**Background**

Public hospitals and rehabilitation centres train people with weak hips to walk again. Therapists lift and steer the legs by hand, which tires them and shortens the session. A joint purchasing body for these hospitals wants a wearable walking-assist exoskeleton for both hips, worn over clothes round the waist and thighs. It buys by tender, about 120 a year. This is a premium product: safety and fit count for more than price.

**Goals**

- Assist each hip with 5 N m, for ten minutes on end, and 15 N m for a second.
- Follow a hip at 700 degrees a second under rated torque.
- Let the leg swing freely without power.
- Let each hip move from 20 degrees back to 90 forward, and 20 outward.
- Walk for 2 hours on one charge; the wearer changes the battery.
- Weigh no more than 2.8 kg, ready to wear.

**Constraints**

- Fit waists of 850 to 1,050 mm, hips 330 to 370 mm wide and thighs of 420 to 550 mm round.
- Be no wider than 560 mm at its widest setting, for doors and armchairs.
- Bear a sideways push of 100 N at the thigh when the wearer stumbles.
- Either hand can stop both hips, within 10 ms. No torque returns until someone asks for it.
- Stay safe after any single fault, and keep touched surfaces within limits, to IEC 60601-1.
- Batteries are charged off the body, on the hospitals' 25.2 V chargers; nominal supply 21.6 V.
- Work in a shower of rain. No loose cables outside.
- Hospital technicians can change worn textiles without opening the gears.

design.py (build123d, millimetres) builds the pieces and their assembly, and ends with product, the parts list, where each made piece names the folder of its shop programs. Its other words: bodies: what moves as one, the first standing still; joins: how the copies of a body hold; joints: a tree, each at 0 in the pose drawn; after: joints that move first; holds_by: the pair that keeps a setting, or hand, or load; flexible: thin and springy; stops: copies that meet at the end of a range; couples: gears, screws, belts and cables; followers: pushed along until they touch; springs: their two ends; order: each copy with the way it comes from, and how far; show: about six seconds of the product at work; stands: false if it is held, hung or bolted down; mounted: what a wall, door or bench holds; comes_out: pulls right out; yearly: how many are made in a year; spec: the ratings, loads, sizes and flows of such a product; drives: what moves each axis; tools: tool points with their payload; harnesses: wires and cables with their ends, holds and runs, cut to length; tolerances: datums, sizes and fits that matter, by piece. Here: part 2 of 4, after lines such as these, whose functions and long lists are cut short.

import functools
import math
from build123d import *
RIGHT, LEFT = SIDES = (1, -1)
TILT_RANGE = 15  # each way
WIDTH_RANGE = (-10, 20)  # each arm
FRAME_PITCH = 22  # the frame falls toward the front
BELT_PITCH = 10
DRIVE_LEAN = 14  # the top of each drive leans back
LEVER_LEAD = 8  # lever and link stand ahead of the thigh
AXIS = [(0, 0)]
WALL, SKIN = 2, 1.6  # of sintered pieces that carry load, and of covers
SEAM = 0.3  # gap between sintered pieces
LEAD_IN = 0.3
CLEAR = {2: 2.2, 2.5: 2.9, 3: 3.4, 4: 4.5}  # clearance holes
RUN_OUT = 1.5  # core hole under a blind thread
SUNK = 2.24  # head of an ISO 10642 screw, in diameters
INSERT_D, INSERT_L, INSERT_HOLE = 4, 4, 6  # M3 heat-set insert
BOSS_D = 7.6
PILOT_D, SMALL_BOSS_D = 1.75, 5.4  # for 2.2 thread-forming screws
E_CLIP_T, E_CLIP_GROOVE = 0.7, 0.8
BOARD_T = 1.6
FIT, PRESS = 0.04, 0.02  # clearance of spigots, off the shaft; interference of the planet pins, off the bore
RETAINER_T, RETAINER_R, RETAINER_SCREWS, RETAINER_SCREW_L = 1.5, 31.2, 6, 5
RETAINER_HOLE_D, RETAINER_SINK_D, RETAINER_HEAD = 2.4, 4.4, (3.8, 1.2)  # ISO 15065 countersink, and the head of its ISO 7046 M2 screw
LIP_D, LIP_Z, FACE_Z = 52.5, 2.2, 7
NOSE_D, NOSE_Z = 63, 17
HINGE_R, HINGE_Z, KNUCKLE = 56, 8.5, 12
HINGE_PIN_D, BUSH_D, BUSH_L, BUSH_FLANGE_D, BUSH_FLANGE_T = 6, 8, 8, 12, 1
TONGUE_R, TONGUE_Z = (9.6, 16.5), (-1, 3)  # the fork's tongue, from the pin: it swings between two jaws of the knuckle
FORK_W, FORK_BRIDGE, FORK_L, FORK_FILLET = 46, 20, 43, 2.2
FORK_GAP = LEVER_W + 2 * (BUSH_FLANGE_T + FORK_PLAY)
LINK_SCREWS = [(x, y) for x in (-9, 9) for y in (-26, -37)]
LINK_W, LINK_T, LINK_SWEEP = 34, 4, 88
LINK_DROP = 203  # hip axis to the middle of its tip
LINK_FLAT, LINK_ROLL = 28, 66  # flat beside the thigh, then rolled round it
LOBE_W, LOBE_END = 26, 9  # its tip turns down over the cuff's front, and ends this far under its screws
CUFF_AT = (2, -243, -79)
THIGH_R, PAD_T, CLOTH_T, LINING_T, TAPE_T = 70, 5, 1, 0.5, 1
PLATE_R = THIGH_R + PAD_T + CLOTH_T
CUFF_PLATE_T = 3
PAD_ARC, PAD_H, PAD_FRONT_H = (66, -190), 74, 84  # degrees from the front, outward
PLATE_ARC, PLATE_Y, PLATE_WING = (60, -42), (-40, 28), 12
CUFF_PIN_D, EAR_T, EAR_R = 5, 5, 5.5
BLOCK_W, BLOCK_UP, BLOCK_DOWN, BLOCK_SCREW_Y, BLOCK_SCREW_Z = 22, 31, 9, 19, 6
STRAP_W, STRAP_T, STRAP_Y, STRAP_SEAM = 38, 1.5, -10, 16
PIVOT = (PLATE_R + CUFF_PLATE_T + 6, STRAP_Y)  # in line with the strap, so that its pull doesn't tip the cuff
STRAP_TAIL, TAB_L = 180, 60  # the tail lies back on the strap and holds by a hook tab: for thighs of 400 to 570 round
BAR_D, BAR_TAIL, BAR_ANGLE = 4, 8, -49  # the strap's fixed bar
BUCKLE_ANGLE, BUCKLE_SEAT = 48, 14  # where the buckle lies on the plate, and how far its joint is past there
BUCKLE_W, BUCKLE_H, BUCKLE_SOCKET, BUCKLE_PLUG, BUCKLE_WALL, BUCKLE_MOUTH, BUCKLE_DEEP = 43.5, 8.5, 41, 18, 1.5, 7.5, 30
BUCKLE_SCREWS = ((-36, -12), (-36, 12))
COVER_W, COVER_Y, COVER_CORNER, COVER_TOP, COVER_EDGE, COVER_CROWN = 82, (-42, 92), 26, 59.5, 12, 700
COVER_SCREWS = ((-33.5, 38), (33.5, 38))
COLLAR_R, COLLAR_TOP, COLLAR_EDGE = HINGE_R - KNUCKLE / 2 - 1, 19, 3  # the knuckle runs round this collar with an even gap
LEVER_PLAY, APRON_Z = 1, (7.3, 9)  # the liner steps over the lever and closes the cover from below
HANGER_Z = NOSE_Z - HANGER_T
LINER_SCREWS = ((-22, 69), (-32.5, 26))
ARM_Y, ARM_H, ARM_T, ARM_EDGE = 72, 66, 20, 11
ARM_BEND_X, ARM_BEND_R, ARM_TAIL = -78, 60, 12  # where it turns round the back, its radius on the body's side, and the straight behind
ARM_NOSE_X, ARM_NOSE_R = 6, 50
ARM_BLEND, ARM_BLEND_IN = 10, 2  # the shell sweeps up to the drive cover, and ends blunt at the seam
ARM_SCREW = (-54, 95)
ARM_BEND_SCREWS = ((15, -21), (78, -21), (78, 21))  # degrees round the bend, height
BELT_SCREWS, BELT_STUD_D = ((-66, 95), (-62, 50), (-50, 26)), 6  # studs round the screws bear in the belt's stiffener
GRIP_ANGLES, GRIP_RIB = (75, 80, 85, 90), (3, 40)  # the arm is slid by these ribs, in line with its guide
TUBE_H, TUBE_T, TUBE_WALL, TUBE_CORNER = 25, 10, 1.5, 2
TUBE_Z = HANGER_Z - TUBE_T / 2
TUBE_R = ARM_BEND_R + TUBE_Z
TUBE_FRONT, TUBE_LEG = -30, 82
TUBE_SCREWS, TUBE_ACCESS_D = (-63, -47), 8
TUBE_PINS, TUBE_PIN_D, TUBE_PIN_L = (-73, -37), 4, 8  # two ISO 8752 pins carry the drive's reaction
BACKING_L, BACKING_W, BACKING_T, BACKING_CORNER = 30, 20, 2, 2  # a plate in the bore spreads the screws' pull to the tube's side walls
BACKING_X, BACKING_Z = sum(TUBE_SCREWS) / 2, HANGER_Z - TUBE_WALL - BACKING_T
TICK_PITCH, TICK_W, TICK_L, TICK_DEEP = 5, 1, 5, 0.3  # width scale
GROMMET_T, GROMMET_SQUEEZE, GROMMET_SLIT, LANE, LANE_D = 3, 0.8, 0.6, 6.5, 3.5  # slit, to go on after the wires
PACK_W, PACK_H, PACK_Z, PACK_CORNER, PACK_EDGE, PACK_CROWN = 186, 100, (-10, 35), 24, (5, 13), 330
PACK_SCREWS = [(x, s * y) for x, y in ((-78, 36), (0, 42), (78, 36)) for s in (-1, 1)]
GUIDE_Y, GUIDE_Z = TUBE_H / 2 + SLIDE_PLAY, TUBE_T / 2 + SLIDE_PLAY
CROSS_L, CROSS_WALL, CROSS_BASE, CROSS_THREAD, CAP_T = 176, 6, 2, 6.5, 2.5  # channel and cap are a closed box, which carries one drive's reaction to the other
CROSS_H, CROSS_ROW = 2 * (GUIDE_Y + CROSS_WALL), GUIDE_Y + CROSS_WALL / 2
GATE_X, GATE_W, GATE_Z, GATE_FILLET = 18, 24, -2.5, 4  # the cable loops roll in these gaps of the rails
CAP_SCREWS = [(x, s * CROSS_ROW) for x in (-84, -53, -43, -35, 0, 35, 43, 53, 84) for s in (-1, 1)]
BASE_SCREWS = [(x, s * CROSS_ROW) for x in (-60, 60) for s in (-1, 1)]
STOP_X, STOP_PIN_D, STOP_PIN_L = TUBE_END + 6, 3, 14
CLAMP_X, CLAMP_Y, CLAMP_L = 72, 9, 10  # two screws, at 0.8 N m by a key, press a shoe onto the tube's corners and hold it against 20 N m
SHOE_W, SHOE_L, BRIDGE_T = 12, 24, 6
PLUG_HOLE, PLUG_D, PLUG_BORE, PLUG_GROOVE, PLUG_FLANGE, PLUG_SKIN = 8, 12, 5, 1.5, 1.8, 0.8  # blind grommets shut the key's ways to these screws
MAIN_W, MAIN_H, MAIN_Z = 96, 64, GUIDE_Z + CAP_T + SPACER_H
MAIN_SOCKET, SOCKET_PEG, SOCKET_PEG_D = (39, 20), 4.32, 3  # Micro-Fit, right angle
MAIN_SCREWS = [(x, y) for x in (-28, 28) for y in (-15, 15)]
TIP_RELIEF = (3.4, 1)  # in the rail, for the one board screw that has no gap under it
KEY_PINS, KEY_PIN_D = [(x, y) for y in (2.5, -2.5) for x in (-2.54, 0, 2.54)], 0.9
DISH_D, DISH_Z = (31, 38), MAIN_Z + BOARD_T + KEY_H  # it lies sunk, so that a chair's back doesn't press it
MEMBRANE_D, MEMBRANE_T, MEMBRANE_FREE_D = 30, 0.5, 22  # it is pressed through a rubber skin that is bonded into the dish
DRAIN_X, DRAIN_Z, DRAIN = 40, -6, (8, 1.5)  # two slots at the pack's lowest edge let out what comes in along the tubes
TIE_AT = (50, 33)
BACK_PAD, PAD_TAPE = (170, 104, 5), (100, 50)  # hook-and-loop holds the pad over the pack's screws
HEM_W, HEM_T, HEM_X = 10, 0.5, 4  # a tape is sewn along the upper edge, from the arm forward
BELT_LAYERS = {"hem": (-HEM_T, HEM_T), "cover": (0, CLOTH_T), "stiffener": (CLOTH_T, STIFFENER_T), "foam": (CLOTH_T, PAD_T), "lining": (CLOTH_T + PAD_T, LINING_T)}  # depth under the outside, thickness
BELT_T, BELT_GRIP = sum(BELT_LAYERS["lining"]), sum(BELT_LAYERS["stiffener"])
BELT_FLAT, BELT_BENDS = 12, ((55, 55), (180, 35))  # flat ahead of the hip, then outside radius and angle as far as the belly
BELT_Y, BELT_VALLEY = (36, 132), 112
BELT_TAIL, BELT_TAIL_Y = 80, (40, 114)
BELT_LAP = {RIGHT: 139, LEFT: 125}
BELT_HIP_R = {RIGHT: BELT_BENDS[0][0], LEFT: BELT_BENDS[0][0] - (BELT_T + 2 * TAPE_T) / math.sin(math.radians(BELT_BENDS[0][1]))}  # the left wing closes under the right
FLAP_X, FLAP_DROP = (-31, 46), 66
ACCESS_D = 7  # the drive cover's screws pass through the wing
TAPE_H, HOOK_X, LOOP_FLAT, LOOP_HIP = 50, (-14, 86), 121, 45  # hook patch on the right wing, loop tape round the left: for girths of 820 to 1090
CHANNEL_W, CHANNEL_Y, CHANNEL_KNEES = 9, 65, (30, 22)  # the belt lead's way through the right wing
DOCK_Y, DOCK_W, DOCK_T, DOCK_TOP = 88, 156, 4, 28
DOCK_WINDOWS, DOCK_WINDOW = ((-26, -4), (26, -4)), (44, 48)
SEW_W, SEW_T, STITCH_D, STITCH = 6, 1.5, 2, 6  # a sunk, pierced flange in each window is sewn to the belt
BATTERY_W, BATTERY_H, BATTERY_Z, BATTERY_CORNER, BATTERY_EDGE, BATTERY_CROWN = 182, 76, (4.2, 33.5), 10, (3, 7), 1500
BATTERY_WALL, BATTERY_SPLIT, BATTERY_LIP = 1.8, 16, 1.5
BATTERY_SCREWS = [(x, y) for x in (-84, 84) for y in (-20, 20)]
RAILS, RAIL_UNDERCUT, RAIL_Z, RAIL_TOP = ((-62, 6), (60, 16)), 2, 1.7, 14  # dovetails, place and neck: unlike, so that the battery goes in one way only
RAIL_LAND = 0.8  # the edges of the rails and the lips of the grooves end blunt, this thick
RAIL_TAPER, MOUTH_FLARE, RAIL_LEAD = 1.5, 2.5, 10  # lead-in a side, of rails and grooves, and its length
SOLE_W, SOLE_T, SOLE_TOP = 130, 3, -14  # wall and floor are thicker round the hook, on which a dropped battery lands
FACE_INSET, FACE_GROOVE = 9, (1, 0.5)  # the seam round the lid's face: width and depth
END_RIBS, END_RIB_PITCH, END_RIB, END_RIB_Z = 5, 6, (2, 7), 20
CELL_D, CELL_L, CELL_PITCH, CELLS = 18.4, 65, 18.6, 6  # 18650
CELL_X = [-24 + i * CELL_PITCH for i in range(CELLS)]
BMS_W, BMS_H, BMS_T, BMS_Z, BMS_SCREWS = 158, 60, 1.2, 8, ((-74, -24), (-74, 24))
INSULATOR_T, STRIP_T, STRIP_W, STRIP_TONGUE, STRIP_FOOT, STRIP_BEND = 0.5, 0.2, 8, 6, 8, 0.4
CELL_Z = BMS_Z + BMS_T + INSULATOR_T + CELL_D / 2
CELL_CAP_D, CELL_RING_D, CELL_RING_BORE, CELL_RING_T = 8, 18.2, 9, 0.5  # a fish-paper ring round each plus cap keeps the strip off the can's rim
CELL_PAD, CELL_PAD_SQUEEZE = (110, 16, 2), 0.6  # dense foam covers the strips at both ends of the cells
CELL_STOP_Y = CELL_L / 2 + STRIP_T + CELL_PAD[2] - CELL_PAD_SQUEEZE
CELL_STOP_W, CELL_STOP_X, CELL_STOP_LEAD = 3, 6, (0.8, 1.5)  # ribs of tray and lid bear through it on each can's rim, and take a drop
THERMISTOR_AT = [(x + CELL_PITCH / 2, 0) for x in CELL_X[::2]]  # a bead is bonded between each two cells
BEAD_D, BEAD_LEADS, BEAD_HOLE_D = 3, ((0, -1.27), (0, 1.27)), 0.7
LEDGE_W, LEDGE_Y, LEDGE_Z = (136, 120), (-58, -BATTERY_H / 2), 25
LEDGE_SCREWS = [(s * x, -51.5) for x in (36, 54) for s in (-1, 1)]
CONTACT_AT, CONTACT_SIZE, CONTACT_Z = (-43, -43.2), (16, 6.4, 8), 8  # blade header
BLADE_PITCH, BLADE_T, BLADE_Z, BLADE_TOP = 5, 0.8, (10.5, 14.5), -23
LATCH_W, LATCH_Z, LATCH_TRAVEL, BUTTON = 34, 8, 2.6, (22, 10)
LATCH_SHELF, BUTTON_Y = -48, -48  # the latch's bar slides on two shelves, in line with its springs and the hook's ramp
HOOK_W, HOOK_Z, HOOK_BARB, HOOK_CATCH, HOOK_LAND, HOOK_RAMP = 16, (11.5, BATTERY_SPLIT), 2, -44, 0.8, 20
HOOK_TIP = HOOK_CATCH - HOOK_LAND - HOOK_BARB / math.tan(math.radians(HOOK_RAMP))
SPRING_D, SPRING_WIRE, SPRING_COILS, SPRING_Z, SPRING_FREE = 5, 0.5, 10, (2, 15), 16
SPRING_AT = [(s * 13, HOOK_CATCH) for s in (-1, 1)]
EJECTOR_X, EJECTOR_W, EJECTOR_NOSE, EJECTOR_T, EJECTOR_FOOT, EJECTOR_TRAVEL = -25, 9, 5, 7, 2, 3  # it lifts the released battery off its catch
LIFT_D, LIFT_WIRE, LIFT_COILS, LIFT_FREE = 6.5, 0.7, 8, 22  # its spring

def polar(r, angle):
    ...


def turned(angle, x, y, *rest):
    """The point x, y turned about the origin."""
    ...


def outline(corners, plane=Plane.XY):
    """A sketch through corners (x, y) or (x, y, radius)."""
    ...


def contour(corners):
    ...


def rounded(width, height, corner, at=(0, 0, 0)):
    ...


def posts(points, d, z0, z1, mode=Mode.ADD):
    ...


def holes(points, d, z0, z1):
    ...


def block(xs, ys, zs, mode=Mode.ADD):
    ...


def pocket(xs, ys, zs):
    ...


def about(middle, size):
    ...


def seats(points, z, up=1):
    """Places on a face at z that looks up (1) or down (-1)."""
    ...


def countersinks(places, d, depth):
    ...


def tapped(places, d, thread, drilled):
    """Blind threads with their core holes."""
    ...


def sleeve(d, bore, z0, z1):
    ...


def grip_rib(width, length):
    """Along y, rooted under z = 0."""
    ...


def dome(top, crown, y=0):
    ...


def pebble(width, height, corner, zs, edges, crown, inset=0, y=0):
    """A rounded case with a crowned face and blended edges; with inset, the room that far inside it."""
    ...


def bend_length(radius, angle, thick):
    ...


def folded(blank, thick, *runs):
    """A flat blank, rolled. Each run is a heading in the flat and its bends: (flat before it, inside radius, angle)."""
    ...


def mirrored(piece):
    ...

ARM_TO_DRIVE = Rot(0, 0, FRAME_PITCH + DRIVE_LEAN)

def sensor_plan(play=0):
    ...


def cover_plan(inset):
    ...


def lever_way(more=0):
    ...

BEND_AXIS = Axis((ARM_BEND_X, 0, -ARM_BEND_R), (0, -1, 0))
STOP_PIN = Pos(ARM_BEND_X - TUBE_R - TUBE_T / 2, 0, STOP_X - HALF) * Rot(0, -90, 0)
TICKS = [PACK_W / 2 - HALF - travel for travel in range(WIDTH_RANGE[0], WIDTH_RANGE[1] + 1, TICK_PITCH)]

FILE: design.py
def round_bend(angle, y=0):
    """A place on the liner's body side, that far round the bend; z points outward."""
    return Pos(ARM_BEND_X, y, -ARM_BEND_R) * Rot(0, -angle, 0) * Pos(0, 0, ARM_BEND_R)


ARM_SCREWS = [Pos(*ARM_SCREW), *[round_bend(angle, ARM_Y + y) for angle, y in ARM_BEND_SCREWS]]


def make_arm_tube():
    with BuildPart() as tube:
        with BuildSketch(Plane.YZ.offset(ARM_BEND_X), mode=Mode.PRIVATE) as section, Locations((0, TUBE_Z)):
            RectangleRounded(TUBE_H, TUBE_T, TUBE_CORNER)
            RectangleRounded(TUBE_H - 2 * TUBE_WALL, TUBE_T - 2 * TUBE_WALL, TUBE_CORNER - TUBE_WALL, mode=Mode.SUBTRACT)
        extrude(section.sketch, TUBE_FRONT - ARM_BEND_X)
        revolve(section.sketch, BEND_AXIS, 90)
        extrude(section.sketch.rotate(BEND_AXIS, 90), TUBE_LEG, dir=(0, 0, -1))
        holes([(x, 0) for x in TUBE_SCREWS], CLEAR[4], TUBE_Z, HANGER_Z)
        holes([(x, 0) for x in TUBE_SCREWS], TUBE_ACCESS_D, 0, TUBE_Z)
        holes([(x, 0) for x in TUBE_PINS], TUBE_PIN_D, 0, HANGER_Z)
        with Locations(STOP_PIN):
            holes(AXIS, STOP_PIN_D, -TUBE_T, 0)
        for side in (-1, 1):  # the width scale is on both edges, so that one tube serves either hip
            face = Plane((ARM_BEND_X - TUBE_R, side * TUBE_H / 2, 0), x_dir=(0, 0, 1), z_dir=(0, -side, 0))
            with BuildSketch(face), Locations(*[(z, 0) for z in TICKS]):
                SlotOverall(TICK_L, TICK_W, rotation=90)
            extrude(amount=TICK_DEEP, mode=Mode.SUBTRACT)
    return tube.part


def make_backing_plate():
    with BuildPart() as plate:
        extrude(rounded(BACKING_L, BACKING_W, BACKING_CORNER), BACKING_T)
        holes([(x - BACKING_X, 0) for x in TUBE_SCREWS], CLEAR[4], 0, BACKING_T)
    return plate.part


def make_tube_grommet():
    with BuildPart() as grommet:
        extrude(rounded(TUBE_T - 2 * TUBE_WALL + GROMMET_SQUEEZE, TUBE_H - 2 * TUBE_WALL + GROMMET_SQUEEZE, 1), GROMMET_T)
        holes([(0, -LANE), (0, LANE)], LANE_D, 0, GROMMET_T)
        for y in (-LANE, LANE):
            pocket((0, TUBE_T), about(y, GROMMET_SLIT), (0, GROMMET_T))
    return grommet.part


@functools.cache
def arm_body(inset, low, high):
    """The band of the arm, inset from its skin, between two heights over the liner's body side."""
    bottom, top = about(ARM_Y, ARM_H - 2 * inset)
    nose = ARM_NOSE_X - 6 * inset
    with BuildPart() as band:
        extrude(outline([(ARM_BEND_X, bottom), (nose, bottom, ARM_EDGE + 2), (nose, top, ARM_NOSE_R - 5 * inset), (ARM_BEND_X, top)], Plane.XY.offset(low)), high - low)
        if high > ARM_EDGE:
            fillet(band.edges().group_by(Axis.Z)[-1].sort_by(Axis.X)[1:], ARM_EDGE - inset)
        section = band.faces().sort_by(Axis.X)[0]
        revolve(section, BEND_AXIS, 90)
        extrude(section.rotate(BEND_AXIS, 90), ARM_TAIL - inset, dir=(0, 0, -1))
    return band.part


@functools.cache
def make_arm_shell_right():
    with BuildPart() as room:
        add(arm_body(SKIN, 0, ARM_T - SKIN))
        with Locations(*ARM_SCREWS):
            posts(AXIS, BOSS_D, 2 * WALL, ARM_T, Mode.SUBTRACT)
    with BuildPart() as shell:
        add(arm_body(0, WALL, ARM_T))
        extrude(Pos(0, 0, WALL) * ARM_TO_DRIVE * cover_plan(ARM_BLEND_IN), 2 * ARM_T)
        fillet([e for e in shell.edges(Select.NEW) if e.center().Z > WALL + 0.1], ARM_BLEND)
        with Locations(*[round_bend(angle, ARM_Y) for angle in GRIP_ANGLES]), Locations((0, 0, ARM_T)):
            add(grip_rib(*GRIP_RIB))
        add(room.part, mode=Mode.SUBTRACT)
        extrude(ARM_TO_DRIVE * cover_plan(-SEAM), COVER_TOP, mode=Mode.SUBTRACT)
        pocket((TUBE_FRONT, ARM_NOSE_X), (0, ARM_Y - 3), (0, COVER_TOP))  # blunts the nose beside the cover
        with Locations(round_bend(90, ARM_Y)):
            pocket(about(-ARM_TAIL, 3 * WALL), about(0, TUBE_H + 2 * SEAM), (0, HANGER_Z + SEAM))
        with Locations(*ARM_SCREWS):
            holes(AXIS, INSERT_D, 2 * WALL, 2 * WALL + INSERT_HOLE)
    return shell.part


def make_arm_shell_left():
    return mirrored(make_arm_shell_right())


@functools.cache
def arm_liner():
    with BuildPart() as floor:
        extrude(cover_plan(0), APRON_Z[1])
        posts(AXIS, 2 * COLLAR_R, 0, APRON_Z[1])
        extrude(lever_way(WALL), APRON_Z[1], mode=Mode.INTERSECT)
        extrude(cover_plan(0), WALL)
        extrude(lever_way(), APRON_Z[0], mode=Mode.SUBTRACT)
        holes(AXIS, NOSE_D + SEAM, 0, APRON_Z[1])
        extrude(sensor_plan(SEAM), LIP_Z + SEAM, mode=Mode.SUBTRACT)
        posts(COVER_SCREWS + LINER_SCREWS, BOSS_D + 2, 1, HANGER_Z)
    with BuildPart() as liner:
        add([arm_body(0, 0, WALL), ARM_TO_DRIVE * floor.part])
        extrude(ARM_TO_DRIVE * sensor_plan(SEAM), WALL, mode=Mode.SUBTRACT)
        with Locations(*ARM_SCREWS):
            posts(AXIS, BOSS_D + 1, 1, 2 * WALL)
        countersinks([place * Rot(180, 0, 0) * Pos(0, 0, -0.1) for place in ARM_SCREWS], 3, 2 * WALL)
        posts(BELT_SCREWS, BOSS_D + 1, 1, INSERT_HOLE)
        posts(BELT_SCREWS, BELT_STUD_D, -BELT_GRIP, 1)
        chain = [*BELT_SCREWS[1:], turned(FRAME_PITCH + DRIVE_LEAN, *COVER_SCREWS[0])]
        with BuildSketch(Plane.XY.offset(1)):  # a rib leads the belt's pull to the hanger
            for a, b in zip(chain, chain[1:]):
                SlotCenterPoint((Vector(a) + Vector(b)) / 2, b, 2 * WALL)
        extrude(amount=INSERT_HOLE - 1)
        holes(BELT_SCREWS, CLEAR[3], -BELT_GRIP, INSERT_HOLE)
        holes(BELT_SCREWS, INSERT_D, INSERT_HOLE - INSERT_L - 1, INSERT_HOLE)
        with Locations(ARM_TO_DRIVE):
            holes(COVER_SCREWS + LINER_SCREWS, 6.4, 0, HANGER_Z - WALL)
            holes(COVER_SCREWS + LINER_SCREWS, CLEAR[3], 0, HANGER_Z)
    return liner.part


def make_arm_liner_right():
    with BuildPart() as liner:
        add(arm_liner())
        extrude(Rot(0, 0, FRAME_PITCH - BELT_PITCH) * rounded(20, CHANNEL_W + 3, 3, (-1, CHANNEL_Y, 0)), WALL, mode=Mode.SUBTRACT)  # passes the belt lead's XT30 plug
    return liner.part


def make_arm_liner_left():
    return mirrored(arm_liner())


# ---------------------------------------------------------------- rear pack

CROSS_BACK = -GUIDE_Z - CROSS_BASE
LANES = ((RIGHT, 1), (LEFT, 1), (RIGHT, -1))  # side, and upper or lower
TIES = [(k * TIE_AT[0], lane * TIE_AT[1]) for k, lane in LANES]
GATES = [(k * GATE_X, lane * CROSS_ROW) for k, lane in LANES]
CLAMPS = [(CLAMP_X, s * CLAMP_Y) for s in (-1, 1)]
BRIDGE_SCREWS = [(CLAMP_X, s * CROSS_ROW) for s in (-1, 1)]
GUIDE_SCREWS = CAP_SCREWS + [(k * x, y) for k in SIDES for x, y in BRIDGE_SCREWS]


def cross_plan(z=0):
    return rounded(CROSS_L, CROSS_H, 2, (0, 0, z))


def make_crossmember():
    with BuildPart() as cross:
        extrude(cross_plan(CROSS_BACK), GUIDE_Z - CROSS_BACK)
        pocket(about(0, CROSS_L), (-GUIDE_Y, GUIDE_Y), (-GUIDE_Z, GUIDE_Z))
        for x, y in GATES:
            extrude(Plane.XZ.offset(-y) * rounded(GATE_W, 2 * (GUIDE_Z - GATE_Z), GATE_FILLET, (x, GUIDE_Z, 0)), CROSS_WALL, both=True, mode=Mode.SUBTRACT)
        tapped(seats(GUIDE_SCREWS, GUIDE_Z) + seats(BASE_SCREWS, CROSS_BACK, -1), 3, CROSS_THREAD, CROSS_THREAD + RUN_OUT)
        holes(MAIN_SCREWS[:1], TIP_RELIEF[0], GUIDE_Z - TIP_RELIEF[1], GUIDE_Z)
    return cross.part


def cap_blank():
    with BuildSketch() as blank:
        add(cross_plan())
        for k in SIDES:
            add(rounded(SHOE_W + 2 * SEAM, SHOE_L + 2 * SEAM, 1, (k * CLAMP_X, 0, 0)), mode=Mode.SUBTRACT)
            with Locations((k * (STOP_X + sum(WIDTH_RANGE) / 2), 0)):  # the tube's stop pin runs here
                SlotOverall(WIDTH_RANGE[1] - WIDTH_RANGE[0] + STOP_PIN_D, STOP_PIN_D + 1, mode=Mode.SUBTRACT)
    return blank.sketch


def make_guide_cap():
    with BuildPart() as cap:
        extrude(cap_blank(), CAP_T)
        holes(GUIDE_SCREWS, CLEAR[3], 0, CAP_T)
        holes(MAIN_SCREWS, 2.5, 0, CAP_T)
    return cap.part


def make_clamp_shoe():
    with BuildPart() as shoe:
        extrude(rounded(SHOE_W, SHOE_L, 1), CAP_T)
    return shoe.part


def bridge_blank():
    return rounded(SHOE_W, CROSS_H + 2, 4, (CLAMP_X, 0, 0))


def make_clamp_bridge():
    with BuildPart() as bridge:
        extrude(bridge_blank(), BRIDGE_T)
        holes(BRIDGE_SCREWS, CLEAR[3], 0, BRIDGE_T)
        holes(CLAMPS, 4, 0, BRIDGE_T)
    return bridge.part


def pack_body(inset=0):
    return pebble(PACK_W, PACK_H, PACK_CORNER, PACK_Z, PACK_EDGE, PACK_CROWN, inset)


def pack_plan(inset, z):
    return rounded(PACK_W - 2 * inset, PACK_H - 2 * inset, PACK_CORNER - inset, (0, 0, z))


def tube_mouths():
    for s in (-1, 1):
        pocket((s * CROSS_L / 2, s * PACK_W), about(0, TUBE_H + 1), about(0, TUBE_T + 1))


def make_pack_base():
    floor = PACK_Z[0] + WALL
    with BuildPart() as base:
        add(pack_body())
        add(pack_body(SKIN), mode=Mode.SUBTRACT)
        split(bisect_by=Plane.XY, keep=Keep.BOTTOM)
        for inset, z, height in ((SKIN - 0.5, -WALL, WALL), (SKIN + SEAM, 0, WALL)):  # the lip that locates the cover
            extrude(pack_plan(inset, z) - pack_plan(SKIN + 1.5, z), height)
        posts(PACK_SCREWS, BOSS_D + 1, floor - 1, floor + WALL)
        posts(BASE_SCREWS, BOSS_D + 2, floor - 1, CROSS_BACK)
        countersinks(seats(PACK_SCREWS + BASE_SCREWS, PACK_Z[0], -1), 3, 2 * WALL)
        for x, y in TIES:  # bridges for the cable ties
            block(about(x, 9), about(y, 3), (floor - 1, floor + 4))
            pocket(about(x, 5), about(y, 3), (floor, floor + 2))
        for k in SIDES:
            pocket(about(k * DRAIN_X, DRAIN[0]), about(-PACK_H / 2, 3 * WALL), about(DRAIN_Z, DRAIN[1]))
        tube_mouths()
    return base.part


def on_crown(x, y):
    """A place on the pack's crowned face, square to it."""
    out = Vector(x, y, math.sqrt(PACK_CROWN**2 - x**2 - y**2))
    return Plane(out + (0, 0, PACK_Z[1] - PACK_CROWN), z_dir=out).location


PLUGS = [on_crown(k * x, y) for k in SIDES for x, y in CLAMPS]


def key_dish(more):
    with Locations((0, 0, (DISH_Z - more + PACK_Z[1]) / 2)):
        Cone(DISH_D[0] / 2 + more / 2, DISH_D[1] / 2 + 1.4 * more, PACK_Z[1] - DISH_Z + more, mode=Mode.SUBTRACT)


def make_pack_cover():
    foot = PACK_Z[0] + 2 * WALL
    with BuildPart() as room:
        add(pack_body(SKIN))
        posts(PACK_SCREWS, BOSS_D, -1, PACK_Z[1], Mode.SUBTRACT)
        key_dish(WALL)
    with BuildPart() as cover:
        add(pack_body())
        add(room.part, mode=Mode.SUBTRACT)
        split(bisect_by=Plane.XY)
        posts(PACK_SCREWS, BOSS_D, foot, 0)
        holes(PACK_SCREWS, INSERT_D, foot, foot + INSERT_HOLE)
        key_dish(0)
        holes(AXIS, MEMBRANE_FREE_D, 0, PACK_Z[1])
        with Locations(*PLUGS):
            holes(AXIS, PLUG_HOLE, -WALL, WALL)
        tube_mouths()
    return cover.part


def make_key_membrane():
    with BuildPart() as membrane:
        posts(AXIS, MEMBRANE_D, 0, MEMBRANE_T)
    return membrane.part


def make_main_board():
    with BuildPart() as board:
        extrude(rounded(MAIN_W, MAIN_H, 3), BOARD_T)
        holes(MAIN_SCREWS, 2.7, 0, BOARD_T)
        holes([(k * (MAIN_SOCKET[0] + SOCKET_PEG), MAIN_SOCKET[1]) for k in SIDES], SOCKET_PEG_D, 0, BOARD_T)
        holes(KEY_PINS, KEY_PIN_D, 0, BOARD_T)
    return board.part


BACK_PAD_Z = PACK_Z[0] - 2 * TAPE_T - BACK_PAD[2]


def make_pad_tape():
    """Cut once from hook tape and once from loop tape."""
    with BuildPart() as tape:
        extrude(rounded(*PAD_TAPE, 8), TAPE_T)
    return tape.part


def make_back_pad():
    with BuildPart() as pad:
        extrude(rounded(*BACK_PAD[:2], PACK_CORNER), BACK_PAD[2])
    return pad.part


def make_back_lining():
    with BuildPart() as lining:
        extrude(rounded(*BACK_PAD[:2], PACK_CORNER), LINING_T)
    return lining.part


# ---------------------------------------------------------------- belt


def belt_pattern(side, layer):
    """The flat of one layer of a wing, drawn as a right one, with its thickness and its bends."""
    depth, thick = BELT_LAYERS[layer]
    (_, hip_angle), (belly, belly_angle) = BELT_BENDS
    front = [(BELT_FLAT, BELT_HIP_R[side] - depth - thick, -hip_angle), (0, belly - depth - thick, -belly_angle)]
    rear = [(-ARM_BEND_X, ARM_BEND_R - depth - thick, -BELT_TAIL)]
    first, second, tail = (bend_length(radius, angle, thick) for _, radius, angle in front + rear)
    first += BELT_FLAT
    second += first
    end, tail = second + BELT_LAP[side], ARM_BEND_X - tail - 2
    on_belt, on_arm = functools.partial(turned, -BELT_PITCH), functools.partial(turned, -FRAME_PITCH)
    low, high = BELT_Y
    if layer == "stiffener":  # round the screws, down the flap, and forward over the lead to the crest of the hip bone
        back, neck, foot, band = ARM_BEND_X + 1, -16, 8 - FLAP_DROP, CHANNEL_Y + CHANNEL_W
        runs = [(-BELT_PITCH, front[:1])]
        edge = [on_arm(back, BELT_TAIL_Y[0] + 4, 6), turned(DRIVE_LEAN, *COVER_SCREWS[0]), on_belt(neck, foot, 10), on_belt(BELT_FLAT - 1, foot, 10),
                on_belt(BELT_FLAT - 1, 0, 30), on_belt(neck, low, 30), on_belt(neck, band, 8), on_belt(first + 12, band + 8, 10), on_belt(first + 12, BELT_VALLEY, 10),
                on_belt(-6, BELT_VALLEY - 8, 40), on_arm(back, BELT_TAIL_Y[1] - 4, 8)]
    else:
        runs = [(-BELT_PITCH, front), (180 - FRAME_PITCH, rear)]
        edge = [on_arm(tail, BELT_TAIL_Y[0], 16), on_arm(-73, BELT_TAIL_Y[0], 6), on_belt(FLAP_X[0], -FLAP_DROP, 34), on_belt(FLAP_X[1] + 8, -FLAP_DROP, 34),
                on_belt(FLAP_X[1] - 8, low - 14, 12), on_belt(first + 22, low, 50), on_belt(end, low, 16), on_belt(end, high, 16), on_belt(second - 25, high, 150),
                on_belt(first - 8, high - 8, 60), on_belt(-6, BELT_VALLEY, 40), on_arm(ARM_BEND_X + 6, BELT_TAIL_Y[1], 120), on_arm(tail, BELT_TAIL_Y[1], 16)]
    with BuildSketch() as blank:
        add(outline(edge))
        if layer == "hem":
            add(Pos(*on_belt(0, -HEM_W)) * outline(edge), mode=Mode.SUBTRACT)
            add(outline([on_belt(HEM_X, low), on_belt(end - HEM_X, low), on_belt(end - HEM_X, high + 1), on_belt(HEM_X, high + 1)]), mode=Mode.INTERSECT)
            return blank.sketch, thick, runs[0]
        for point in COVER_SCREWS:
            add(Rot(0, 0, -BELT_PITCH) * rounded(ACCESS_D + 1, ACCESS_D, 3, (*turned(BELT_PITCH + DRIVE_LEAN, *point), 0)), mode=Mode.SUBTRACT)
        exit_y, half = DOCK_Y + CONTACT_AT[1], CHANNEL_W / 2
        if side == RIGHT and layer == "foam":
            way = [(-5, CHANNEL_Y, 4), (CHANNEL_KNEES[0], CHANNEL_Y, 20), (second - CHANNEL_KNEES[1], exit_y, 20), (second + 14, exit_y, 4)]
            add(outline([on_belt(x, y + s * half, r) for s in (-1, 1) for x, y, r in way[::-s]]), mode=Mode.SUBTRACT)
            add(Rot(0, 0, -BELT_PITCH) * rounded(PAD_T, 20, 1, (second + 6, low, 0)), mode=Mode.SUBTRACT)  # the channel drains at its lowest point
        if side == RIGHT and layer == "cover":
            for x, y in ((5, CHANNEL_Y), (second + 1, exit_y)):
                add(Rot(0, 0, -BELT_PITCH) * rounded(26, CHANNEL_W, 4, (x, y, 0)), mode=Mode.SUBTRACT)
    return blank.sketch, thick, *runs


BELT_HOLES = [turned(-FRAME_PITCH, *point) for point in BELT_SCREWS]
BELT_HOLE_D = {"cover": BELT_STUD_D + SEAM, "stiffener": BELT_STUD_D + SEAM, "foam": 10, "lining": 10}


def belt_layer(side, layer):
    with BuildPart() as wing:
        add(folded(*belt_pattern(side, layer)))
        if layer in BELT_HOLE_D:
            holes(BELT_HOLES, BELT_HOLE_D[layer], 0, BELT_T)
    return wing.part if side == RIGHT else mirrored(wing.part)


def make_belt_cover_right():
    return belt_layer(RIGHT, "cover")


def make_belt_hem_right():
    return belt_layer(RIGHT, "hem")


def make_belt_stiffener_right():
    return belt_layer(RIGHT, "stiffener")


def make_belt_foam_right():
    return belt_layer(RIGHT, "foam")


def make_belt_lining_right():
    return belt_layer(RIGHT, "lining")


def make_belt_cover_left():
    return belt_layer(LEFT, "cover")


def make_belt_hem_left():
    return belt_layer(LEFT, "hem")


def make_belt_stiffener_left():
    return belt_layer(LEFT, "stiffener")


def make_belt_foam_left():
    return belt_layer(LEFT, "foam")


def make_belt_lining_left():
    return belt_layer(LEFT, "lining")


def make_hook_tape():
    with BuildPart() as tape:
        extrude(rounded(HOOK_X[1] - HOOK_X[0], TAPE_H, 8), TAPE_T)
    return tape.part


def loop_pattern():
    """From the left wing's end, back round the belly to the hip."""
    bends = [(LOOP_FLAT / 2, BELT_BENDS[1][0], -BELT_BENDS[1][1]), (0, BELT_HIP_R[LEFT], -LOOP_HIP)]
    length = LOOP_FLAT + sum(bend_length(radius, angle, TAPE_T) for _, radius, angle in bends)
    return rounded(length, TAPE_H, 8, ((length - LOOP_FLAT) / 2, 0, 0)), TAPE_T, (0, bends)


def make_loop_tape():
    with BuildPart() as tape:
        add(folded(*loop_pattern()))
    return tape.part


# ---------------------------------------------------------------- battery and dock

LATCH_Y = (BUTTON_Y - BUTTON[1] / 2 - 1, LEDGE_Y[1] - BATTERY_WALL - SEAM)
EJECTOR_Z = DOCK_T + SEAM + EJECTOR_T / 2
LIFT_Y = (LEDGE_Y[0] + BATTERY_WALL, LEDGE_Y[1] - BATTERY_WALL - EJECTOR_TRAVEL - EJECTOR_FOOT)
LEDGE_INSIDE = LEDGE_Z - BATTERY_WALL
BLADES = [CONTACT_AT[0] + s * BLADE_PITCH / 2 for s in (-1, 1)]


def dovetails(play, stations, mode):
    """Each station is a height, and how much wider a side the dovetail is there."""
    edge, lip = RAIL_Z + RAIL_LAND + play / 2, DOCK_T - RAIL_LAND - (SEAM - play) / 2
    for x, width in RAILS:
        sections = []
        for y, wider in stations:
            neck = width / 2 + 1.5 * play + wider
            half = [(neck + RAIL_UNDERCUT, RAIL_Z - play), (neck + RAIL_UNDERCUT, edge), (neck, lip), (neck, BATTERY_Z[0] + 0.5)]
            sections.append(outline([(x + s * u, z) for s in (1, -1) for u, z in half[::s]], Plane.XZ.offset(-y)))
        loft(sections, ruled=True, mode=mode)


def ledge_plan(inset, z):
    top, bottom = (w / 2 - inset for w in LEDGE_W)
    return outline([(-top, LEDGE_Y[1] - inset), (-bottom, LEDGE_Y[0] + inset, 6 - inset), (bottom, LEDGE_Y[0] + inset, 6 - inset), (top, LEDGE_Y[1] - inset)], Plane.XY.offset(z))

def make_dock_plate():
    (x, y), (length, height, _) = CONTACT_AT, CONTACT_SIZE
    with BuildPart() as plate:
        extrude(rounded(DOCK_W, DOCK_TOP - LEDGE_Y[1], 6, (0, (DOCK_TOP + LEDGE_Y[1]) / 2, 0)), DOCK_T)
        extrude(ledge_plan(0, 0), DOCK_T)
        wide, high = DOCK_WINDOW
        for middle in DOCK_WINDOWS:
            extrude(rounded(wide, high, 6, (*middle, SEW_T)), DOCK_T, mode=Mode.SUBTRACT)
            extrude(rounded(wide - 2 * SEW_W, high - 2 * SEW_W, 2, (*middle, 0)), DOCK_T, mode=Mode.SUBTRACT)
        for rows in ((wide - SEW_W, STITCH, 2, 6), (STITCH, high - SEW_W, 5, 2)):
            with Locations(*DOCK_WINDOWS), GridLocations(*rows):
                holes(AXIS, STITCH_D, 0, SEW_T)
        dovetails(SEAM, ((LEDGE_Y[1], 0), (DOCK_TOP - RAIL_LEAD, 0), (DOCK_TOP, MOUTH_FLARE)), Mode.SUBTRACT)
        block(about(x, length + 3.4), (y - height / 2 - 1.7, y + height / 2 - 0.4), (DOCK_T, CONTACT_Z + 5))  # cradle of the blade header
        pocket(about(x, length + 0.4), about(y, height + 0.4), (CONTACT_Z, LEDGE_Z))
        pocket((x - 13, x + 6), about(y, 5), (0, DOCK_T - 1))
        pocket(about(x, 12), about(y + 1, 7), (0, CONTACT_Z))
        posts(SPRING_AT, SPRING_D + 2.4, DOCK_T, LATCH_Z - LATCH_TRAVEL)  # the latch stops here
        holes(SPRING_AT, SPRING_D + 0.4, SPRING_Z[0], LATCH_Z)
        holes(LEDGE_SCREWS, 2.5, 0, DOCK_T)
        holes(LEDGE_SCREWS, 4.8, 0, DOCK_T / 2)
    return plate.part


def make_dock_ledge():
    top = (LEDGE_Y[1] - BATTERY_WALL - 0.1, LEDGE_Y[1])
    with BuildPart() as ledge:
        extrude(ledge_plan(0, DOCK_T), LEDGE_Z - DOCK_T)
        fillet(ledge.edges().group_by(Axis.Z)[-1].sort_by(Axis.Y)[:-1], 3)
        extrude(ledge_plan(BATTERY_WALL, DOCK_T), LEDGE_INSIDE - DOCK_T, mode=Mode.SUBTRACT)
        inside = (LEDGE_Y[0] + 1, LEDGE_Y[1] - 1)
        block(about(EJECTOR_X, EJECTOR_W + 4), inside, (DOCK_T, EJECTOR_Z + EJECTOR_T / 2 + WALL))
        for s in (-1, 1):  # guides and shelves of the latch
            block(about(s * (LATCH_W / 2 + SEAM + 0.75), 1.5), inside, (DOCK_T, LEDGE_INSIDE))
            block((s * (BUTTON[0] / 2 + 1 + SEAM), s * (LATCH_W / 2 + 1)), (LATCH_SHELF - SEAM - 1.5, LATCH_SHELF - SEAM), (DOCK_T, LEDGE_INSIDE))
        for width, ys in ((EJECTOR_W, (LIFT_Y[0], LEDGE_Y[1] - BATTERY_WALL)), (EJECTOR_NOSE, top)):
            pocket(about(EJECTOR_X, width + 2 * SEAM), ys, about(EJECTOR_Z, EJECTOR_T + 2 * SEAM))
        block(about(CONTACT_AT[0], 2), (CONTACT_AT[1] - 3, LEDGE_Y[1] - 1), (CONTACT_Z + CONTACT_SIZE[2] + 0.1, LEDGE_INSIDE))
        posts(LEDGE_SCREWS, SMALL_BOSS_D, DOCK_T, LEDGE_INSIDE)
        holes(LEDGE_SCREWS, PILOT_D, DOCK_T, DOCK_T + 9)
        extrude(rounded(BUTTON[0] + 2 * SEAM, BUTTON[1] + 2 * SEAM, 3, (0, BUTTON_Y, LEDGE_INSIDE)), BATTERY_WALL, mode=Mode.SUBTRACT)
        pocket(about(0, HOOK_W + 1), top, (HOOK_Z[0] - HOOK_BARB - 0.5, HOOK_Z[1] + 0.5))
        pocket(about(CONTACT_AT[0], BLADE_PITCH + 1.6), top, (DOCK_T, BLADE_Z[1] + 0.5))
    return ledge.part


def make_battery_latch():
    catch, nose, lead = HOOK_CATCH + 0.2, HOOK_Z[0] - 0.2, 2.5
    with BuildPart() as latch:
        block(about(0, LATCH_W), (LATCH_SHELF, LATCH_Y[1]), (LATCH_Z, LEDGE_INSIDE))
        back = HOOK_Z[1] + LATCH_TRAVEL + 0.5
        block(about(0, BUTTON[0] + 2), LATCH_Y, (back, LEDGE_INSIDE))
        extrude(rounded(*BUTTON, 2.7, (0, BUTTON_Y, LEDGE_INSIDE)), BATTERY_WALL + LATCH_TRAVEL + 0.4)
        fillet(latch.edges().group_by(Axis.Z)[-1], 1)
        window = [(LATCH_Y[1], back), (LATCH_Y[1], nose - lead * math.tan(math.radians(HOOK_RAMP))), (LATCH_Y[1] - lead, nose), (catch, nose), (catch, LATCH_Z),
                  (LATCH_Y[0], LATCH_Z), (LATCH_Y[0], back)]
        extrude(outline(window, Plane.YZ), HOOK_W / 2 + 0.8, both=True, mode=Mode.SUBTRACT)
        holes(SPRING_AT, SPRING_D + 0.4, LATCH_Z, SPRING_Z[1])
    return latch.part


def make_battery_ejector():
    with BuildPart() as ejector:
        block(about(EJECTOR_X, EJECTOR_W), (LIFT_Y[1], LIFT_Y[1] + EJECTOR_FOOT), about(EJECTOR_Z, EJECTOR_T))
        block(about(EJECTOR_X, EJECTOR_NOSE), (LIFT_Y[1], LEDGE_Y[1]), about(EJECTOR_Z, EJECTOR_T))
    return ejector.part


def make_ejector_spring():
    return sleeve(LIFT_D, LIFT_D - 2 * LIFT_WIRE, 0, LIFT_Y[1] - LIFT_Y[0])


def make_latch_spring():
    with BuildPart() as spring:
        posts(AXIS, SPRING_D, 0, SPRING_Z[1] - SPRING_Z[0])
        Hole(SPRING_D / 2 - SPRING_WIRE)
    return spring.part


def battery_body(inset=0):
    return pebble(BATTERY_W, BATTERY_H, BATTERY_CORNER, BATTERY_Z, BATTERY_EDGE, BATTERY_CROWN, inset)


def battery_band(inset, width, z):
    plan = lambda inset: rounded(BATTERY_W - 2 * inset, BATTERY_H - 2 * inset, max(BATTERY_CORNER - inset, 4), (0, 0, z))
    return plan(inset) - plan(inset + width)


def cell_stops(root, tip, mode):
    """Ribs on both long walls, between two heights, with a lead-in at the tip."""
    wall, (back, lead) = BATTERY_H / 2 - BATTERY_WALL + SEAM, CELL_STOP_LEAD
    side = [(CELL_STOP_Y, root), (wall, root), (wall, tip), (CELL_STOP_Y + back, tip), (CELL_STOP_Y, tip + math.copysign(lead, root - tip))]
    ribs = [outline([(end * y, z) for y, z in side], Plane.YZ.offset(x + s * CELL_STOP_X)).face() for x in CELL_X for s in (-1, 1) for end in (-1, 1)]
    extrude(ribs, CELL_STOP_W / 2, both=True, mode=mode)


def make_battery_tray():
    floor, bottom = BATTERY_Z[0] + BATTERY_WALL, -BATTERY_H / 2
    with BuildPart() as tray:
        add(battery_body())
        add(battery_body(BATTERY_WALL), mode=Mode.SUBTRACT)
        split(bisect_by=Plane.XY.offset(BATTERY_SPLIT), keep=Keep.BOTTOM)
        extrude(battery_band(BATTERY_WALL - 0.5, SEAM + 1.5, BATTERY_SPLIT), -1.5)
        extrude(battery_band(BATTERY_WALL + SEAM, 1, BATTERY_SPLIT), BATTERY_LIP)  # the lip that locates the lid
        cell_stops(floor - 0.5, BATTERY_SPLIT, Mode.ADD)
        dovetails(0, ((bottom + 4, -RAIL_TAPER), (bottom + 4 + RAIL_LEAD, 0), (RAIL_TOP, 0)), Mode.ADD)
        block(about(0, SOLE_W), (bottom + 1, bottom + SOLE_T), (floor, BATTERY_SPLIT))
        block(about(0, SOLE_W), (bottom + BATTERY_WALL, SOLE_TOP), (floor - 1, BATTERY_Z[0] + SOLE_T))
        (under, over), barb = HOOK_Z, HOOK_Z[0] - HOOK_BARB
        hook = [(bottom + 1, under), (HOOK_CATCH, under), (HOOK_CATCH, barb), (HOOK_CATCH - HOOK_LAND, barb), (HOOK_TIP, under), (HOOK_TIP, over, 1.5), (bottom + 1, over)]
        extrude(outline(hook, Plane.YZ), HOOK_W / 2, both=True)
        for y in (-14, 14):  # ribs behind the board
            block(about(0, BMS_W - 10), about(y, 1.5), (floor - 1, BMS_Z))
        posts(BATTERY_SCREWS, 7.4, floor - 1, BATTERY_SPLIT)
        holes(BATTERY_SCREWS, 4.8, 0, BATTERY_SPLIT - WALL)
        holes(BATTERY_SCREWS, 2.5, 0, BATTERY_SPLIT)
        for x in BLADES:
            pocket(about(x, 1.6), (bottom, bottom + 2 * BATTERY_WALL), (BLADE_Z[0] - 0.5, BLADE_Z[1] + 0.5))
    return tray.part


def make_battery_lid():
    board = BMS_Z + BMS_T
    with BuildPart() as room:
        add(battery_body(BATTERY_WALL))
        posts([*BATTERY_SCREWS, *BMS_SCREWS], SMALL_BOSS_D, board, BATTERY_Z[1], Mode.SUBTRACT)
        for y in (-18, 18):  # saddles of the cells
            pocket((CELL_X[0] - 11, CELL_X[-1] + 11), about(y, 2), (CELL_Z + 4, BATTERY_Z[1]))
        cell_stops(BATTERY_Z[1], BATTERY_SPLIT + BATTERY_LIP + SEAM, Mode.SUBTRACT)
    with BuildPart() as seam:
        extrude(battery_band(FACE_INSET, FACE_GROOVE[0], 0), BATTERY_Z[1])
        add(dome(BATTERY_Z[1] - FACE_GROOVE[1], BATTERY_CROWN), mode=Mode.SUBTRACT)
    with BuildPart() as lid:
        add(battery_body())
        add([room.part, seam.part], mode=Mode.SUBTRACT)
        for s in (-1, 1):
            with Locations(Pos(s * BATTERY_W / 2, 0, END_RIB_Z) * Rot(90, 90 * s, 0)), GridLocations(END_RIB_PITCH, 0, END_RIBS, 1):
                add(grip_rib(*END_RIB))
        split(bisect_by=Plane.XY.offset(BATTERY_SPLIT))
        with Locations(*[(x, 0, CELL_Z) for x in CELL_X]):
            Cylinder(CELL_D / 2 + 0.05, 40, rotation=(90, 0, 0), mode=Mode.SUBTRACT)
        posts(BMS_SCREWS, SMALL_BOSS_D, board, BATTERY_SPLIT)
        holes(BMS_SCREWS, PILOT_D, board, board + 10)
        holes(BATTERY_SCREWS, PILOT_D, BATTERY_SPLIT, BATTERY_SPLIT + 9)
    return lid.part


def make_battery_board():
    with BuildPart() as board:
        extrude(rounded(BMS_W, BMS_H, 3), BMS_T)
        holes(BMS_SCREWS, 2.4, 0, BMS_T)
        with Locations(*THERMISTOR_AT):
            holes(BEAD_LEADS, BEAD_HOLE_D, 0, BMS_T)
    return board.part


def make_cell_insulator():
    with BuildPart() as sheet:
        extrude(rounded(CELLS * CELL_PITCH - 4, BMS_H, 2, ((CELL_X[0] + CELL_X[-1]) / 2, 0, 0)), INSULATOR_T)
        holes(THERMISTOR_AT, 5, 0, INSULATOR_T)
    return sheet.part


def make_cell_ring():
    with BuildPart() as ring:
        posts(AXIS, CELL_RING_D, 0, CELL_RING_T)
        Hole(CELL_RING_BORE / 2)
    return ring.part


def make_cell_pad():
    length, height, thick = CELL_PAD
    with BuildPart() as pad:
        extrude(rounded(height, length, 3), thick)
    return pad.part


def strip_pattern(cells):
    """A strip over the ends of one cell or two, with a tongue that folds behind the board."""
    half, tongue = ((cells - 1) * CELL_PITCH + STRIP_W) / 2, STRIP_TONGUE / 2
    flat = CELL_Z - BMS_Z - STRIP_BEND
    end = flat + bend_length(STRIP_BEND, 90, STRIP_T) + STRIP_FOOT
    side = [(-STRIP_W / 2, half, 1), (STRIP_W / 2, half, 0.5), (STRIP_W / 2, tongue), (end, tongue, 1)]
    return outline(side + [(x, -y, *r) for x, y, *r in side[::-1]]), STRIP_T, (0, [(flat, STRIP_BEND, -90)])


def make_cell_link():
    with BuildPart() as link:
        add(folded(*strip_pattern(2)))
    return link.part


def make_cell_tab():
    with BuildPart() as tab:
        add(folded(*strip_pattern(1)))
    return tab.part


# ---------------------------------------------------------------- thigh link and cuff


def fork_outline():
    side = [(FORK_W / 2, KNUCKLE / 2), (FORK_W / 2, -TONGUE_R[0] - 4, 12), (LINK_W / 2, -FORK_BRIDGE - 7, 16), (LINK_W / 2, -FORK_L, 7)]
    return outline(side + [(-x, *rest) for x, *rest in side[::-1]])


def fork_gap(reach, z=0):
    return rounded(FORK_GAP, 2 * reach, FORK_FILLET, (0, 0, z))


def make_hinge_fork():
    r = KNUCKLE / 2
    with BuildPart() as fork:
        with BuildSketch(Plane.YZ):
            Circle(r)
            Polygon((0, r), (-FORK_BRIDGE, r), (-FORK_BRIDGE, 0), (-FORK_L, 0), (-FORK_L, -r), (0, -r), align=None)
        extrude(amount=FORK_W / 2, both=True)
        extrude(fork_outline(), KNUCKLE, both=True, mode=Mode.INTERSECT)
        extrude(fork_gap(TONGUE_R[0]), r, both=True, mode=Mode.SUBTRACT)
        for z, depth in zip(TONGUE_Z, (-KNUCKLE, KNUCKLE)):  # room for the jaws, on both sides of the tongue
            extrude(fork_gap(TONGUE_R[1], z), depth, mode=Mode.SUBTRACT)
        with Locations(*[Plane.YZ.offset(s * FORK_W / 2).location * Rot(0, 90 - 90 * s, 0) for s in (-1, 1)]):
            CounterSinkHole(HINGE_PIN_D / 2, HINGE_PIN_D / 2 + LEAD_IN, FORK_W / 2, counter_sink_angle=90)
        holes(LINK_SCREWS, 4, -r, 0)
    return fork.part


PIN_HEAD = (3, 1.5)  # over the shank's diameter, and high
PIN_END = 1.5
CUFF_PIN_GRIP = BLOCK_W + 2 * (SEAM + EAR_T)


def pin_contour(d, grip):
    """A pin under its head at z = 0, with a DIN 6799 groove 1 smaller than the shank."""
    r, head, groove = (d - FIT) / 2, (d + PIN_HEAD[0]) / 2, grip + 0.1
    end = groove + E_CLIP_GROOVE + PIN_END
    return [(0, -PIN_HEAD[1]), (head, -PIN_HEAD[1]), (head, 0), (r, 0), (r, groove), ((d - 1) / 2, groove),
            ((d - 1) / 2, groove + E_CLIP_GROOVE), (r, groove + E_CLIP_GROOVE), (r, end, 0.5), (0, end)]


def make_hinge_pin():
    with BuildPart() as pin:
        revolve(contour(pin_contour(HINGE_PIN_D, FORK_W)))
    return pin.part


def make_cuff_pin():
    with BuildPart() as pin:
        revolve(contour(pin_contour(CUFF_PIN_D, CUFF_PIN_GRIP)))
    return pin.part


LINK_FRONT = LINK_FLAT + LINK_ROLL
LINK_ROOT_SCREWS = [turned(LEVER_LEAD, x, y - HINGE_R) for x, y in LINK_SCREWS]
LOBE_Y = CUFF_AT[1] + PIVOT[1] + BLOCK_SCREW_Y
LINK_TIP_SCREWS = [Pos(LINK_FRONT + LINK_T, LOBE_Y, CUFF_AT[2] - HINGE_Z + s * BLOCK_SCREW_Z) * Rot(0, 90, 0) for s in (-1, 1)]


def link_pattern():
    half, root = LINK_W / 2, -HINGE_R - FORK_BRIDGE - 0.2
    near, end = about(LINK_FLAT + bend_length(LINK_ROLL, 90, LINK_T) + HINGE_Z - LINK_ROLL - CUFF_AT[2], LOBE_W)
    lobe = [(near, -LINK_DROP - half, 8), (near, LOBE_Y - LOBE_END, 11), (end, LOBE_Y - LOBE_END, 11), (end, half - LINK_DROP, 24)]
    c, s = polar(1, LEVER_LEAD)
    knee = lambda side: ((LINK_DROP - side * half) * s / c + side * half / c, side * half - LINK_DROP, LINK_SWEEP - side * half)
    blank = outline([turned(LEVER_LEAD, -half, root, 1), knee(-1), *lobe, knee(1), turned(LEVER_LEAD, half, root, 1)])
    return blank, LINK_T, (0, [(LINK_FLAT, LINK_ROLL, -90)])


@functools.cache
def make_thigh_link_right():
    with BuildPart() as link:
        add(folded(*link_pattern()))
        countersinks(seats(LINK_ROOT_SCREWS, LINK_T), 4, LINK_T)
        countersinks(LINK_TIP_SCREWS, 3, LINK_T)
    return link.part


def make_thigh_link_left():
    return mirrored(make_thigh_link_right())


BLOCK_FRONT = LINK_FRONT - CUFF_AT[0] - PIVOT[0]


def make_tip_block():
    gap, (c, s) = PIVOT[0] - PLATE_R - CUFF_PLATE_T, polar(1, TILT_RANGE)
    stop = lambda y: ((abs(y) * s - gap) / c, y)  # the cuff plate meets these slopes at both ends of its tilt
    with BuildPart() as tip:
        extrude(outline([(BLOCK_FRONT, BLOCK_UP), stop(BLOCK_UP), stop(4), stop(-4), stop(-BLOCK_DOWN), (BLOCK_FRONT, -BLOCK_DOWN, 6)]), BLOCK_W / 2, both=True)
        holes(AXIS, CUFF_PIN_D + SEAM, *about(0, BLOCK_W))
        with Locations(*[(BLOCK_FRONT, BLOCK_SCREW_Y, side * BLOCK_SCREW_Z) for side in (-1, 1)]):
            Cylinder(INSERT_D / 2, 2 * (INSERT_L + 1), rotation=(0, 90, 0), mode=Mode.SUBTRACT)
    return tip.part


def round_thigh(angle, r, y=0):
    """A place on the cuff, that far outward from its front; z points away from the thigh, x toward its inner side."""
    return Rot(0, 90 - angle, 0) * Pos(0, y, r)


BAR_R = PLATE_R + STRAP_T + BAR_D / 2
BUCKLE_PLACE = round_thigh(BUCKLE_ANGLE, PLATE_R + CUFF_PLATE_T + 1, STRAP_Y) * Rot(0, 0, 180) * Pos(BUCKLE_SEAT, 0, 0)


@functools.cache
def make_cuff_plate_right():
    arc = PLATE_ARC[0] - PLATE_ARC[1]
    length, front, (low, high) = bend_length(PLATE_R, arc, CUFF_PLATE_T), bend_length(PLATE_R, PLATE_ARC[0], CUFF_PLATE_T), PLATE_Y
    blank = outline([(0, low, 10), (length, low, 2), (length, high - 8, 6), (front + 14, high, 30), (front - 24, high, 20), (front - 46, PLATE_WING + 6, 30), (0, PLATE_WING, 12)])
    with BuildPart() as plate:
        with Locations(BUCKLE_PLACE):
            block((-BUCKLE_SOCKET, -BUCKLE_SEAT), about(0, BUCKLE_W - 10), (-10, 0))  # flat seat of the buckle
        Cylinder(PLATE_R + 1, 2 * PAD_H, rotation=(90, 0, 0), mode=Mode.SUBTRACT)
        add([round_thigh(PLATE_ARC[0], PLATE_R) * part for part in folded(blank, CUFF_PLATE_T, (0, [(0, PLATE_R, -arc)]))])
        with Locations(BUCKLE_PLACE):
            holes(BUCKLE_SCREWS, PILOT_D, -10, 0)
        bar, flank = round_thigh(BAR_ANGLE, BAR_R, STRAP_Y), BAR_D / 2 - 0.1  # the strap is sewn round a bar that fills its loop
        extrude(bar * outline([(0, -flank), (BAR_TAIL, -flank, 0.8), (BAR_TAIL, 0.2, 0.8), (0, flank)], Plane.XZ), STRAP_W / 2 + 2, both=True)
        with Locations(bar):
            Cylinder(BAR_D / 2, STRAP_W + 4, rotation=(90, 0, 0))
            for s in (-1, 1):
                block((-13, BAR_TAIL + 0.5), about(s * (STRAP_W / 2 + 2.2), 3), (-3.4, BAR_D / 2 + 0.3))
        for s in (-1, 1):
            with BuildSketch(Plane.XY.offset(s * (BLOCK_W / 2 + SEAM))), Locations(PIVOT):
                Circle(EAR_R)
                Rectangle(PIVOT[0] - PLATE_R, 2 * EAR_R, align=(Align.MAX, Align.CENTER))
                Circle((CUFF_PIN_D + SEAM) / 2, mode=Mode.SUBTRACT)
            extrude(amount=s * EAR_T)
    return plate.part


def make_cuff_plate_left():
    return mirrored(make_cuff_plate_right())


def pad_pattern(radius, thick):
    along = lambda angle: bend_length(radius, PAD_ARC[0] - angle, thick)
    side = [(0, PAD_H / 2 - 12, 14), (along(25), PAD_FRONT_H / 2, 40), (along(-25), PAD_FRONT_H / 2, 80), (along(-60), PAD_H / 2, 80), (along(PAD_ARC[1]), PAD_H / 2, 14)]
    return outline(side + [(x, -y, r) for x, y, r in side[::-1]]), thick, (0, [(0, radius, PAD_ARC[1] - PAD_ARC[0])])


def make_thigh_pad():
    with BuildPart() as pad:
        add(folded(*pad_pattern(THIGH_R, PAD_T)))
    return pad.part


def make_thigh_pad_cover():
    with BuildPart() as cover:
        add(folded(*pad_pattern(THIGH_R + PAD_T, CLOTH_T)))
    return cover.part


def make_thigh_pad_lining():
    with BuildPart() as lining:
        add(folded(*pad_pattern(THIGH_R - LINING_T, LINING_T)))
    return lining.part


PLUG_BAR = (BUCKLE_PLACE * Pos(BUCKLE_PLUG - BAR_D / 2, 0, BUCKLE_H / 2)).position
TAB_R = PLATE_R + STRAP_T
TAIL_R = TAB_R + TAPE_T


def off_plug(r):
    """The straight from the middle of the plug's bar to a circle round the thigh: its length, and the angle at which it lands."""
    length = math.sqrt(PLUG_BAR.X**2 + PLUG_BAR.Z**2 - r**2)
    return length, math.degrees(math.atan2(PLUG_BAR.Z, PLUG_BAR.X) + math.atan2(length, r))


TAIL_STRAIGHT, TAIL_LANDS = off_plug(TAIL_R - BAR_D / 2)
TAIL_ARC = (STRAP_TAIL - TAIL_STRAIGHT) / bend_length(TAIL_R, 1, STRAP_T)


def strap_pattern():
    """Loop-faced webbing: sewn round the plate's bar, led round the back of the thigh and the buckle's bar, and back along itself."""
    eye, lap = BAR_D / 2, 12
    straight, leaves = off_plug(BAR_R)
    bends = [(0, PLATE_R, leaves - BAR_ANGLE - 360), (straight, eye, 180 + TAIL_LANDS - leaves), (TAIL_STRAIGHT, TAIL_R, TAIL_ARC)]
    start = -bend_length(eye, 180 + lap, STRAP_T) - STRAP_SEAM
    end = sum(flat + bend_length(radius, angle, STRAP_T) for flat, radius, angle in bends)
    blank = outline([(start, -STRAP_W / 2), (end, -STRAP_W / 2), (end, STRAP_W / 2), (start, STRAP_W / 2)])
    return blank, STRAP_T, (0, bends), (180, [(0, eye, 180 + lap)])


def make_thigh_strap():
    with BuildPart() as strap:
        add(folded(*strap_pattern()))
    return strap.part


def tab_pattern():
    return rounded(TAB_L, STRAP_W, 3, (TAB_L / 2, 0, 0)), TAPE_T, (0, [(0, TAB_R, -TAB_L / bend_length(TAB_R, 1, TAPE_T))])


def make_strap_tab():
    with BuildPart() as tab:
        add(folded(*tab_pattern()))
    return tab.part


# ---------------------------------------------------------------- bought parts

CAP_HEAD = {3: (5.5, 2.5), 4: (7, 3)}  # ISO 4762: head and key
BUTTON_HEAD = {2.5: (4.7, 1.4, 1.5), 3: (5.7, 1.65, 2), 4: (7.6, 2.2, 2.5)}  # ISO 7380: head, height and key
SUNK_KEY = {2: 1.3, 2.5: 1.5, 3: 2, 4: 2.5}


def screw(d, length, head, key=0, point=0):
    top = head[-1][1]
    with BuildPart() as made:
        tip = [(0.1 * d, -length), (d / 2, point - length)] if point else [(d / 2, -length, 0.12 * d)]
        revolve(contour([(0, -length), *tip, *head, (0, top)]))
        with BuildSketch(Plane.XY.offset(top)):
            if key:
                RegularPolygon(key / 2, 6, major_radius=False)
            else:
                Rectangle(d, 0.5)
                Rectangle(0.5, d)
        extrude(amount=-0.38 * d, mode=Mode.SUBTRACT)
    return made.part


def cap_screw(d, length):
    head, key = CAP_HEAD[d]
    return screw(d, length, [(d / 2, 0), (head / 2, 0), (head / 2, d, 0.1 * d)], key)


def button_screw(d, length):
    head, high, key = BUTTON_HEAD[d]
    return screw(d, length, [(d / 2, 0), (head / 2, 0), (head / 2, 0.15 * high), (0.42 * head, 0.55 * high), (0.24 * head, high)], key)


def sunk_screw(d, length):
    return screw(d, length, [(d / 2, (1 - SUNK) * d / 2), (SUNK * d / 2, 0)], SUNK_KEY[d])


def retainer_screw():
    head, high = RETAINER_HEAD
    return screw(2, RETAINER_SCREW_L, [(1, -high), (head / 2, (head - RETAINER_SINK_D) / 2), (head / 2, 0)])


def pan_screw(d, length):
    return screw(d, length, [(d / 2, 0), (d, 0), (d, 0.8 * d, 0.4 * d)])


def tapping_screw(length):
    return screw(2.2, length, [(1.1, 0), (2.1, 0), (2.1, 1.8, 0.7)], point=1.8)


def rod(d, length, edge):
    with BuildPart() as pin:
        revolve(contour([(0, 0), (d / 2, 0, edge), (d / 2, length, edge), (0, length)]))
    return pin.part


def spring_pin(d, length):
    """ISO 8752, as it sits in its hole."""
    with BuildPart() as pin:
        revolve(contour([(0.3 * d, -length), (d / 2, -length, 0.1 * d), (d / 2, 0, 0.1 * d), (0.3 * d, 0)]))
        pocket(about(0, 0.12 * d), (-d, 0), (-length, 0))
    return pin.part
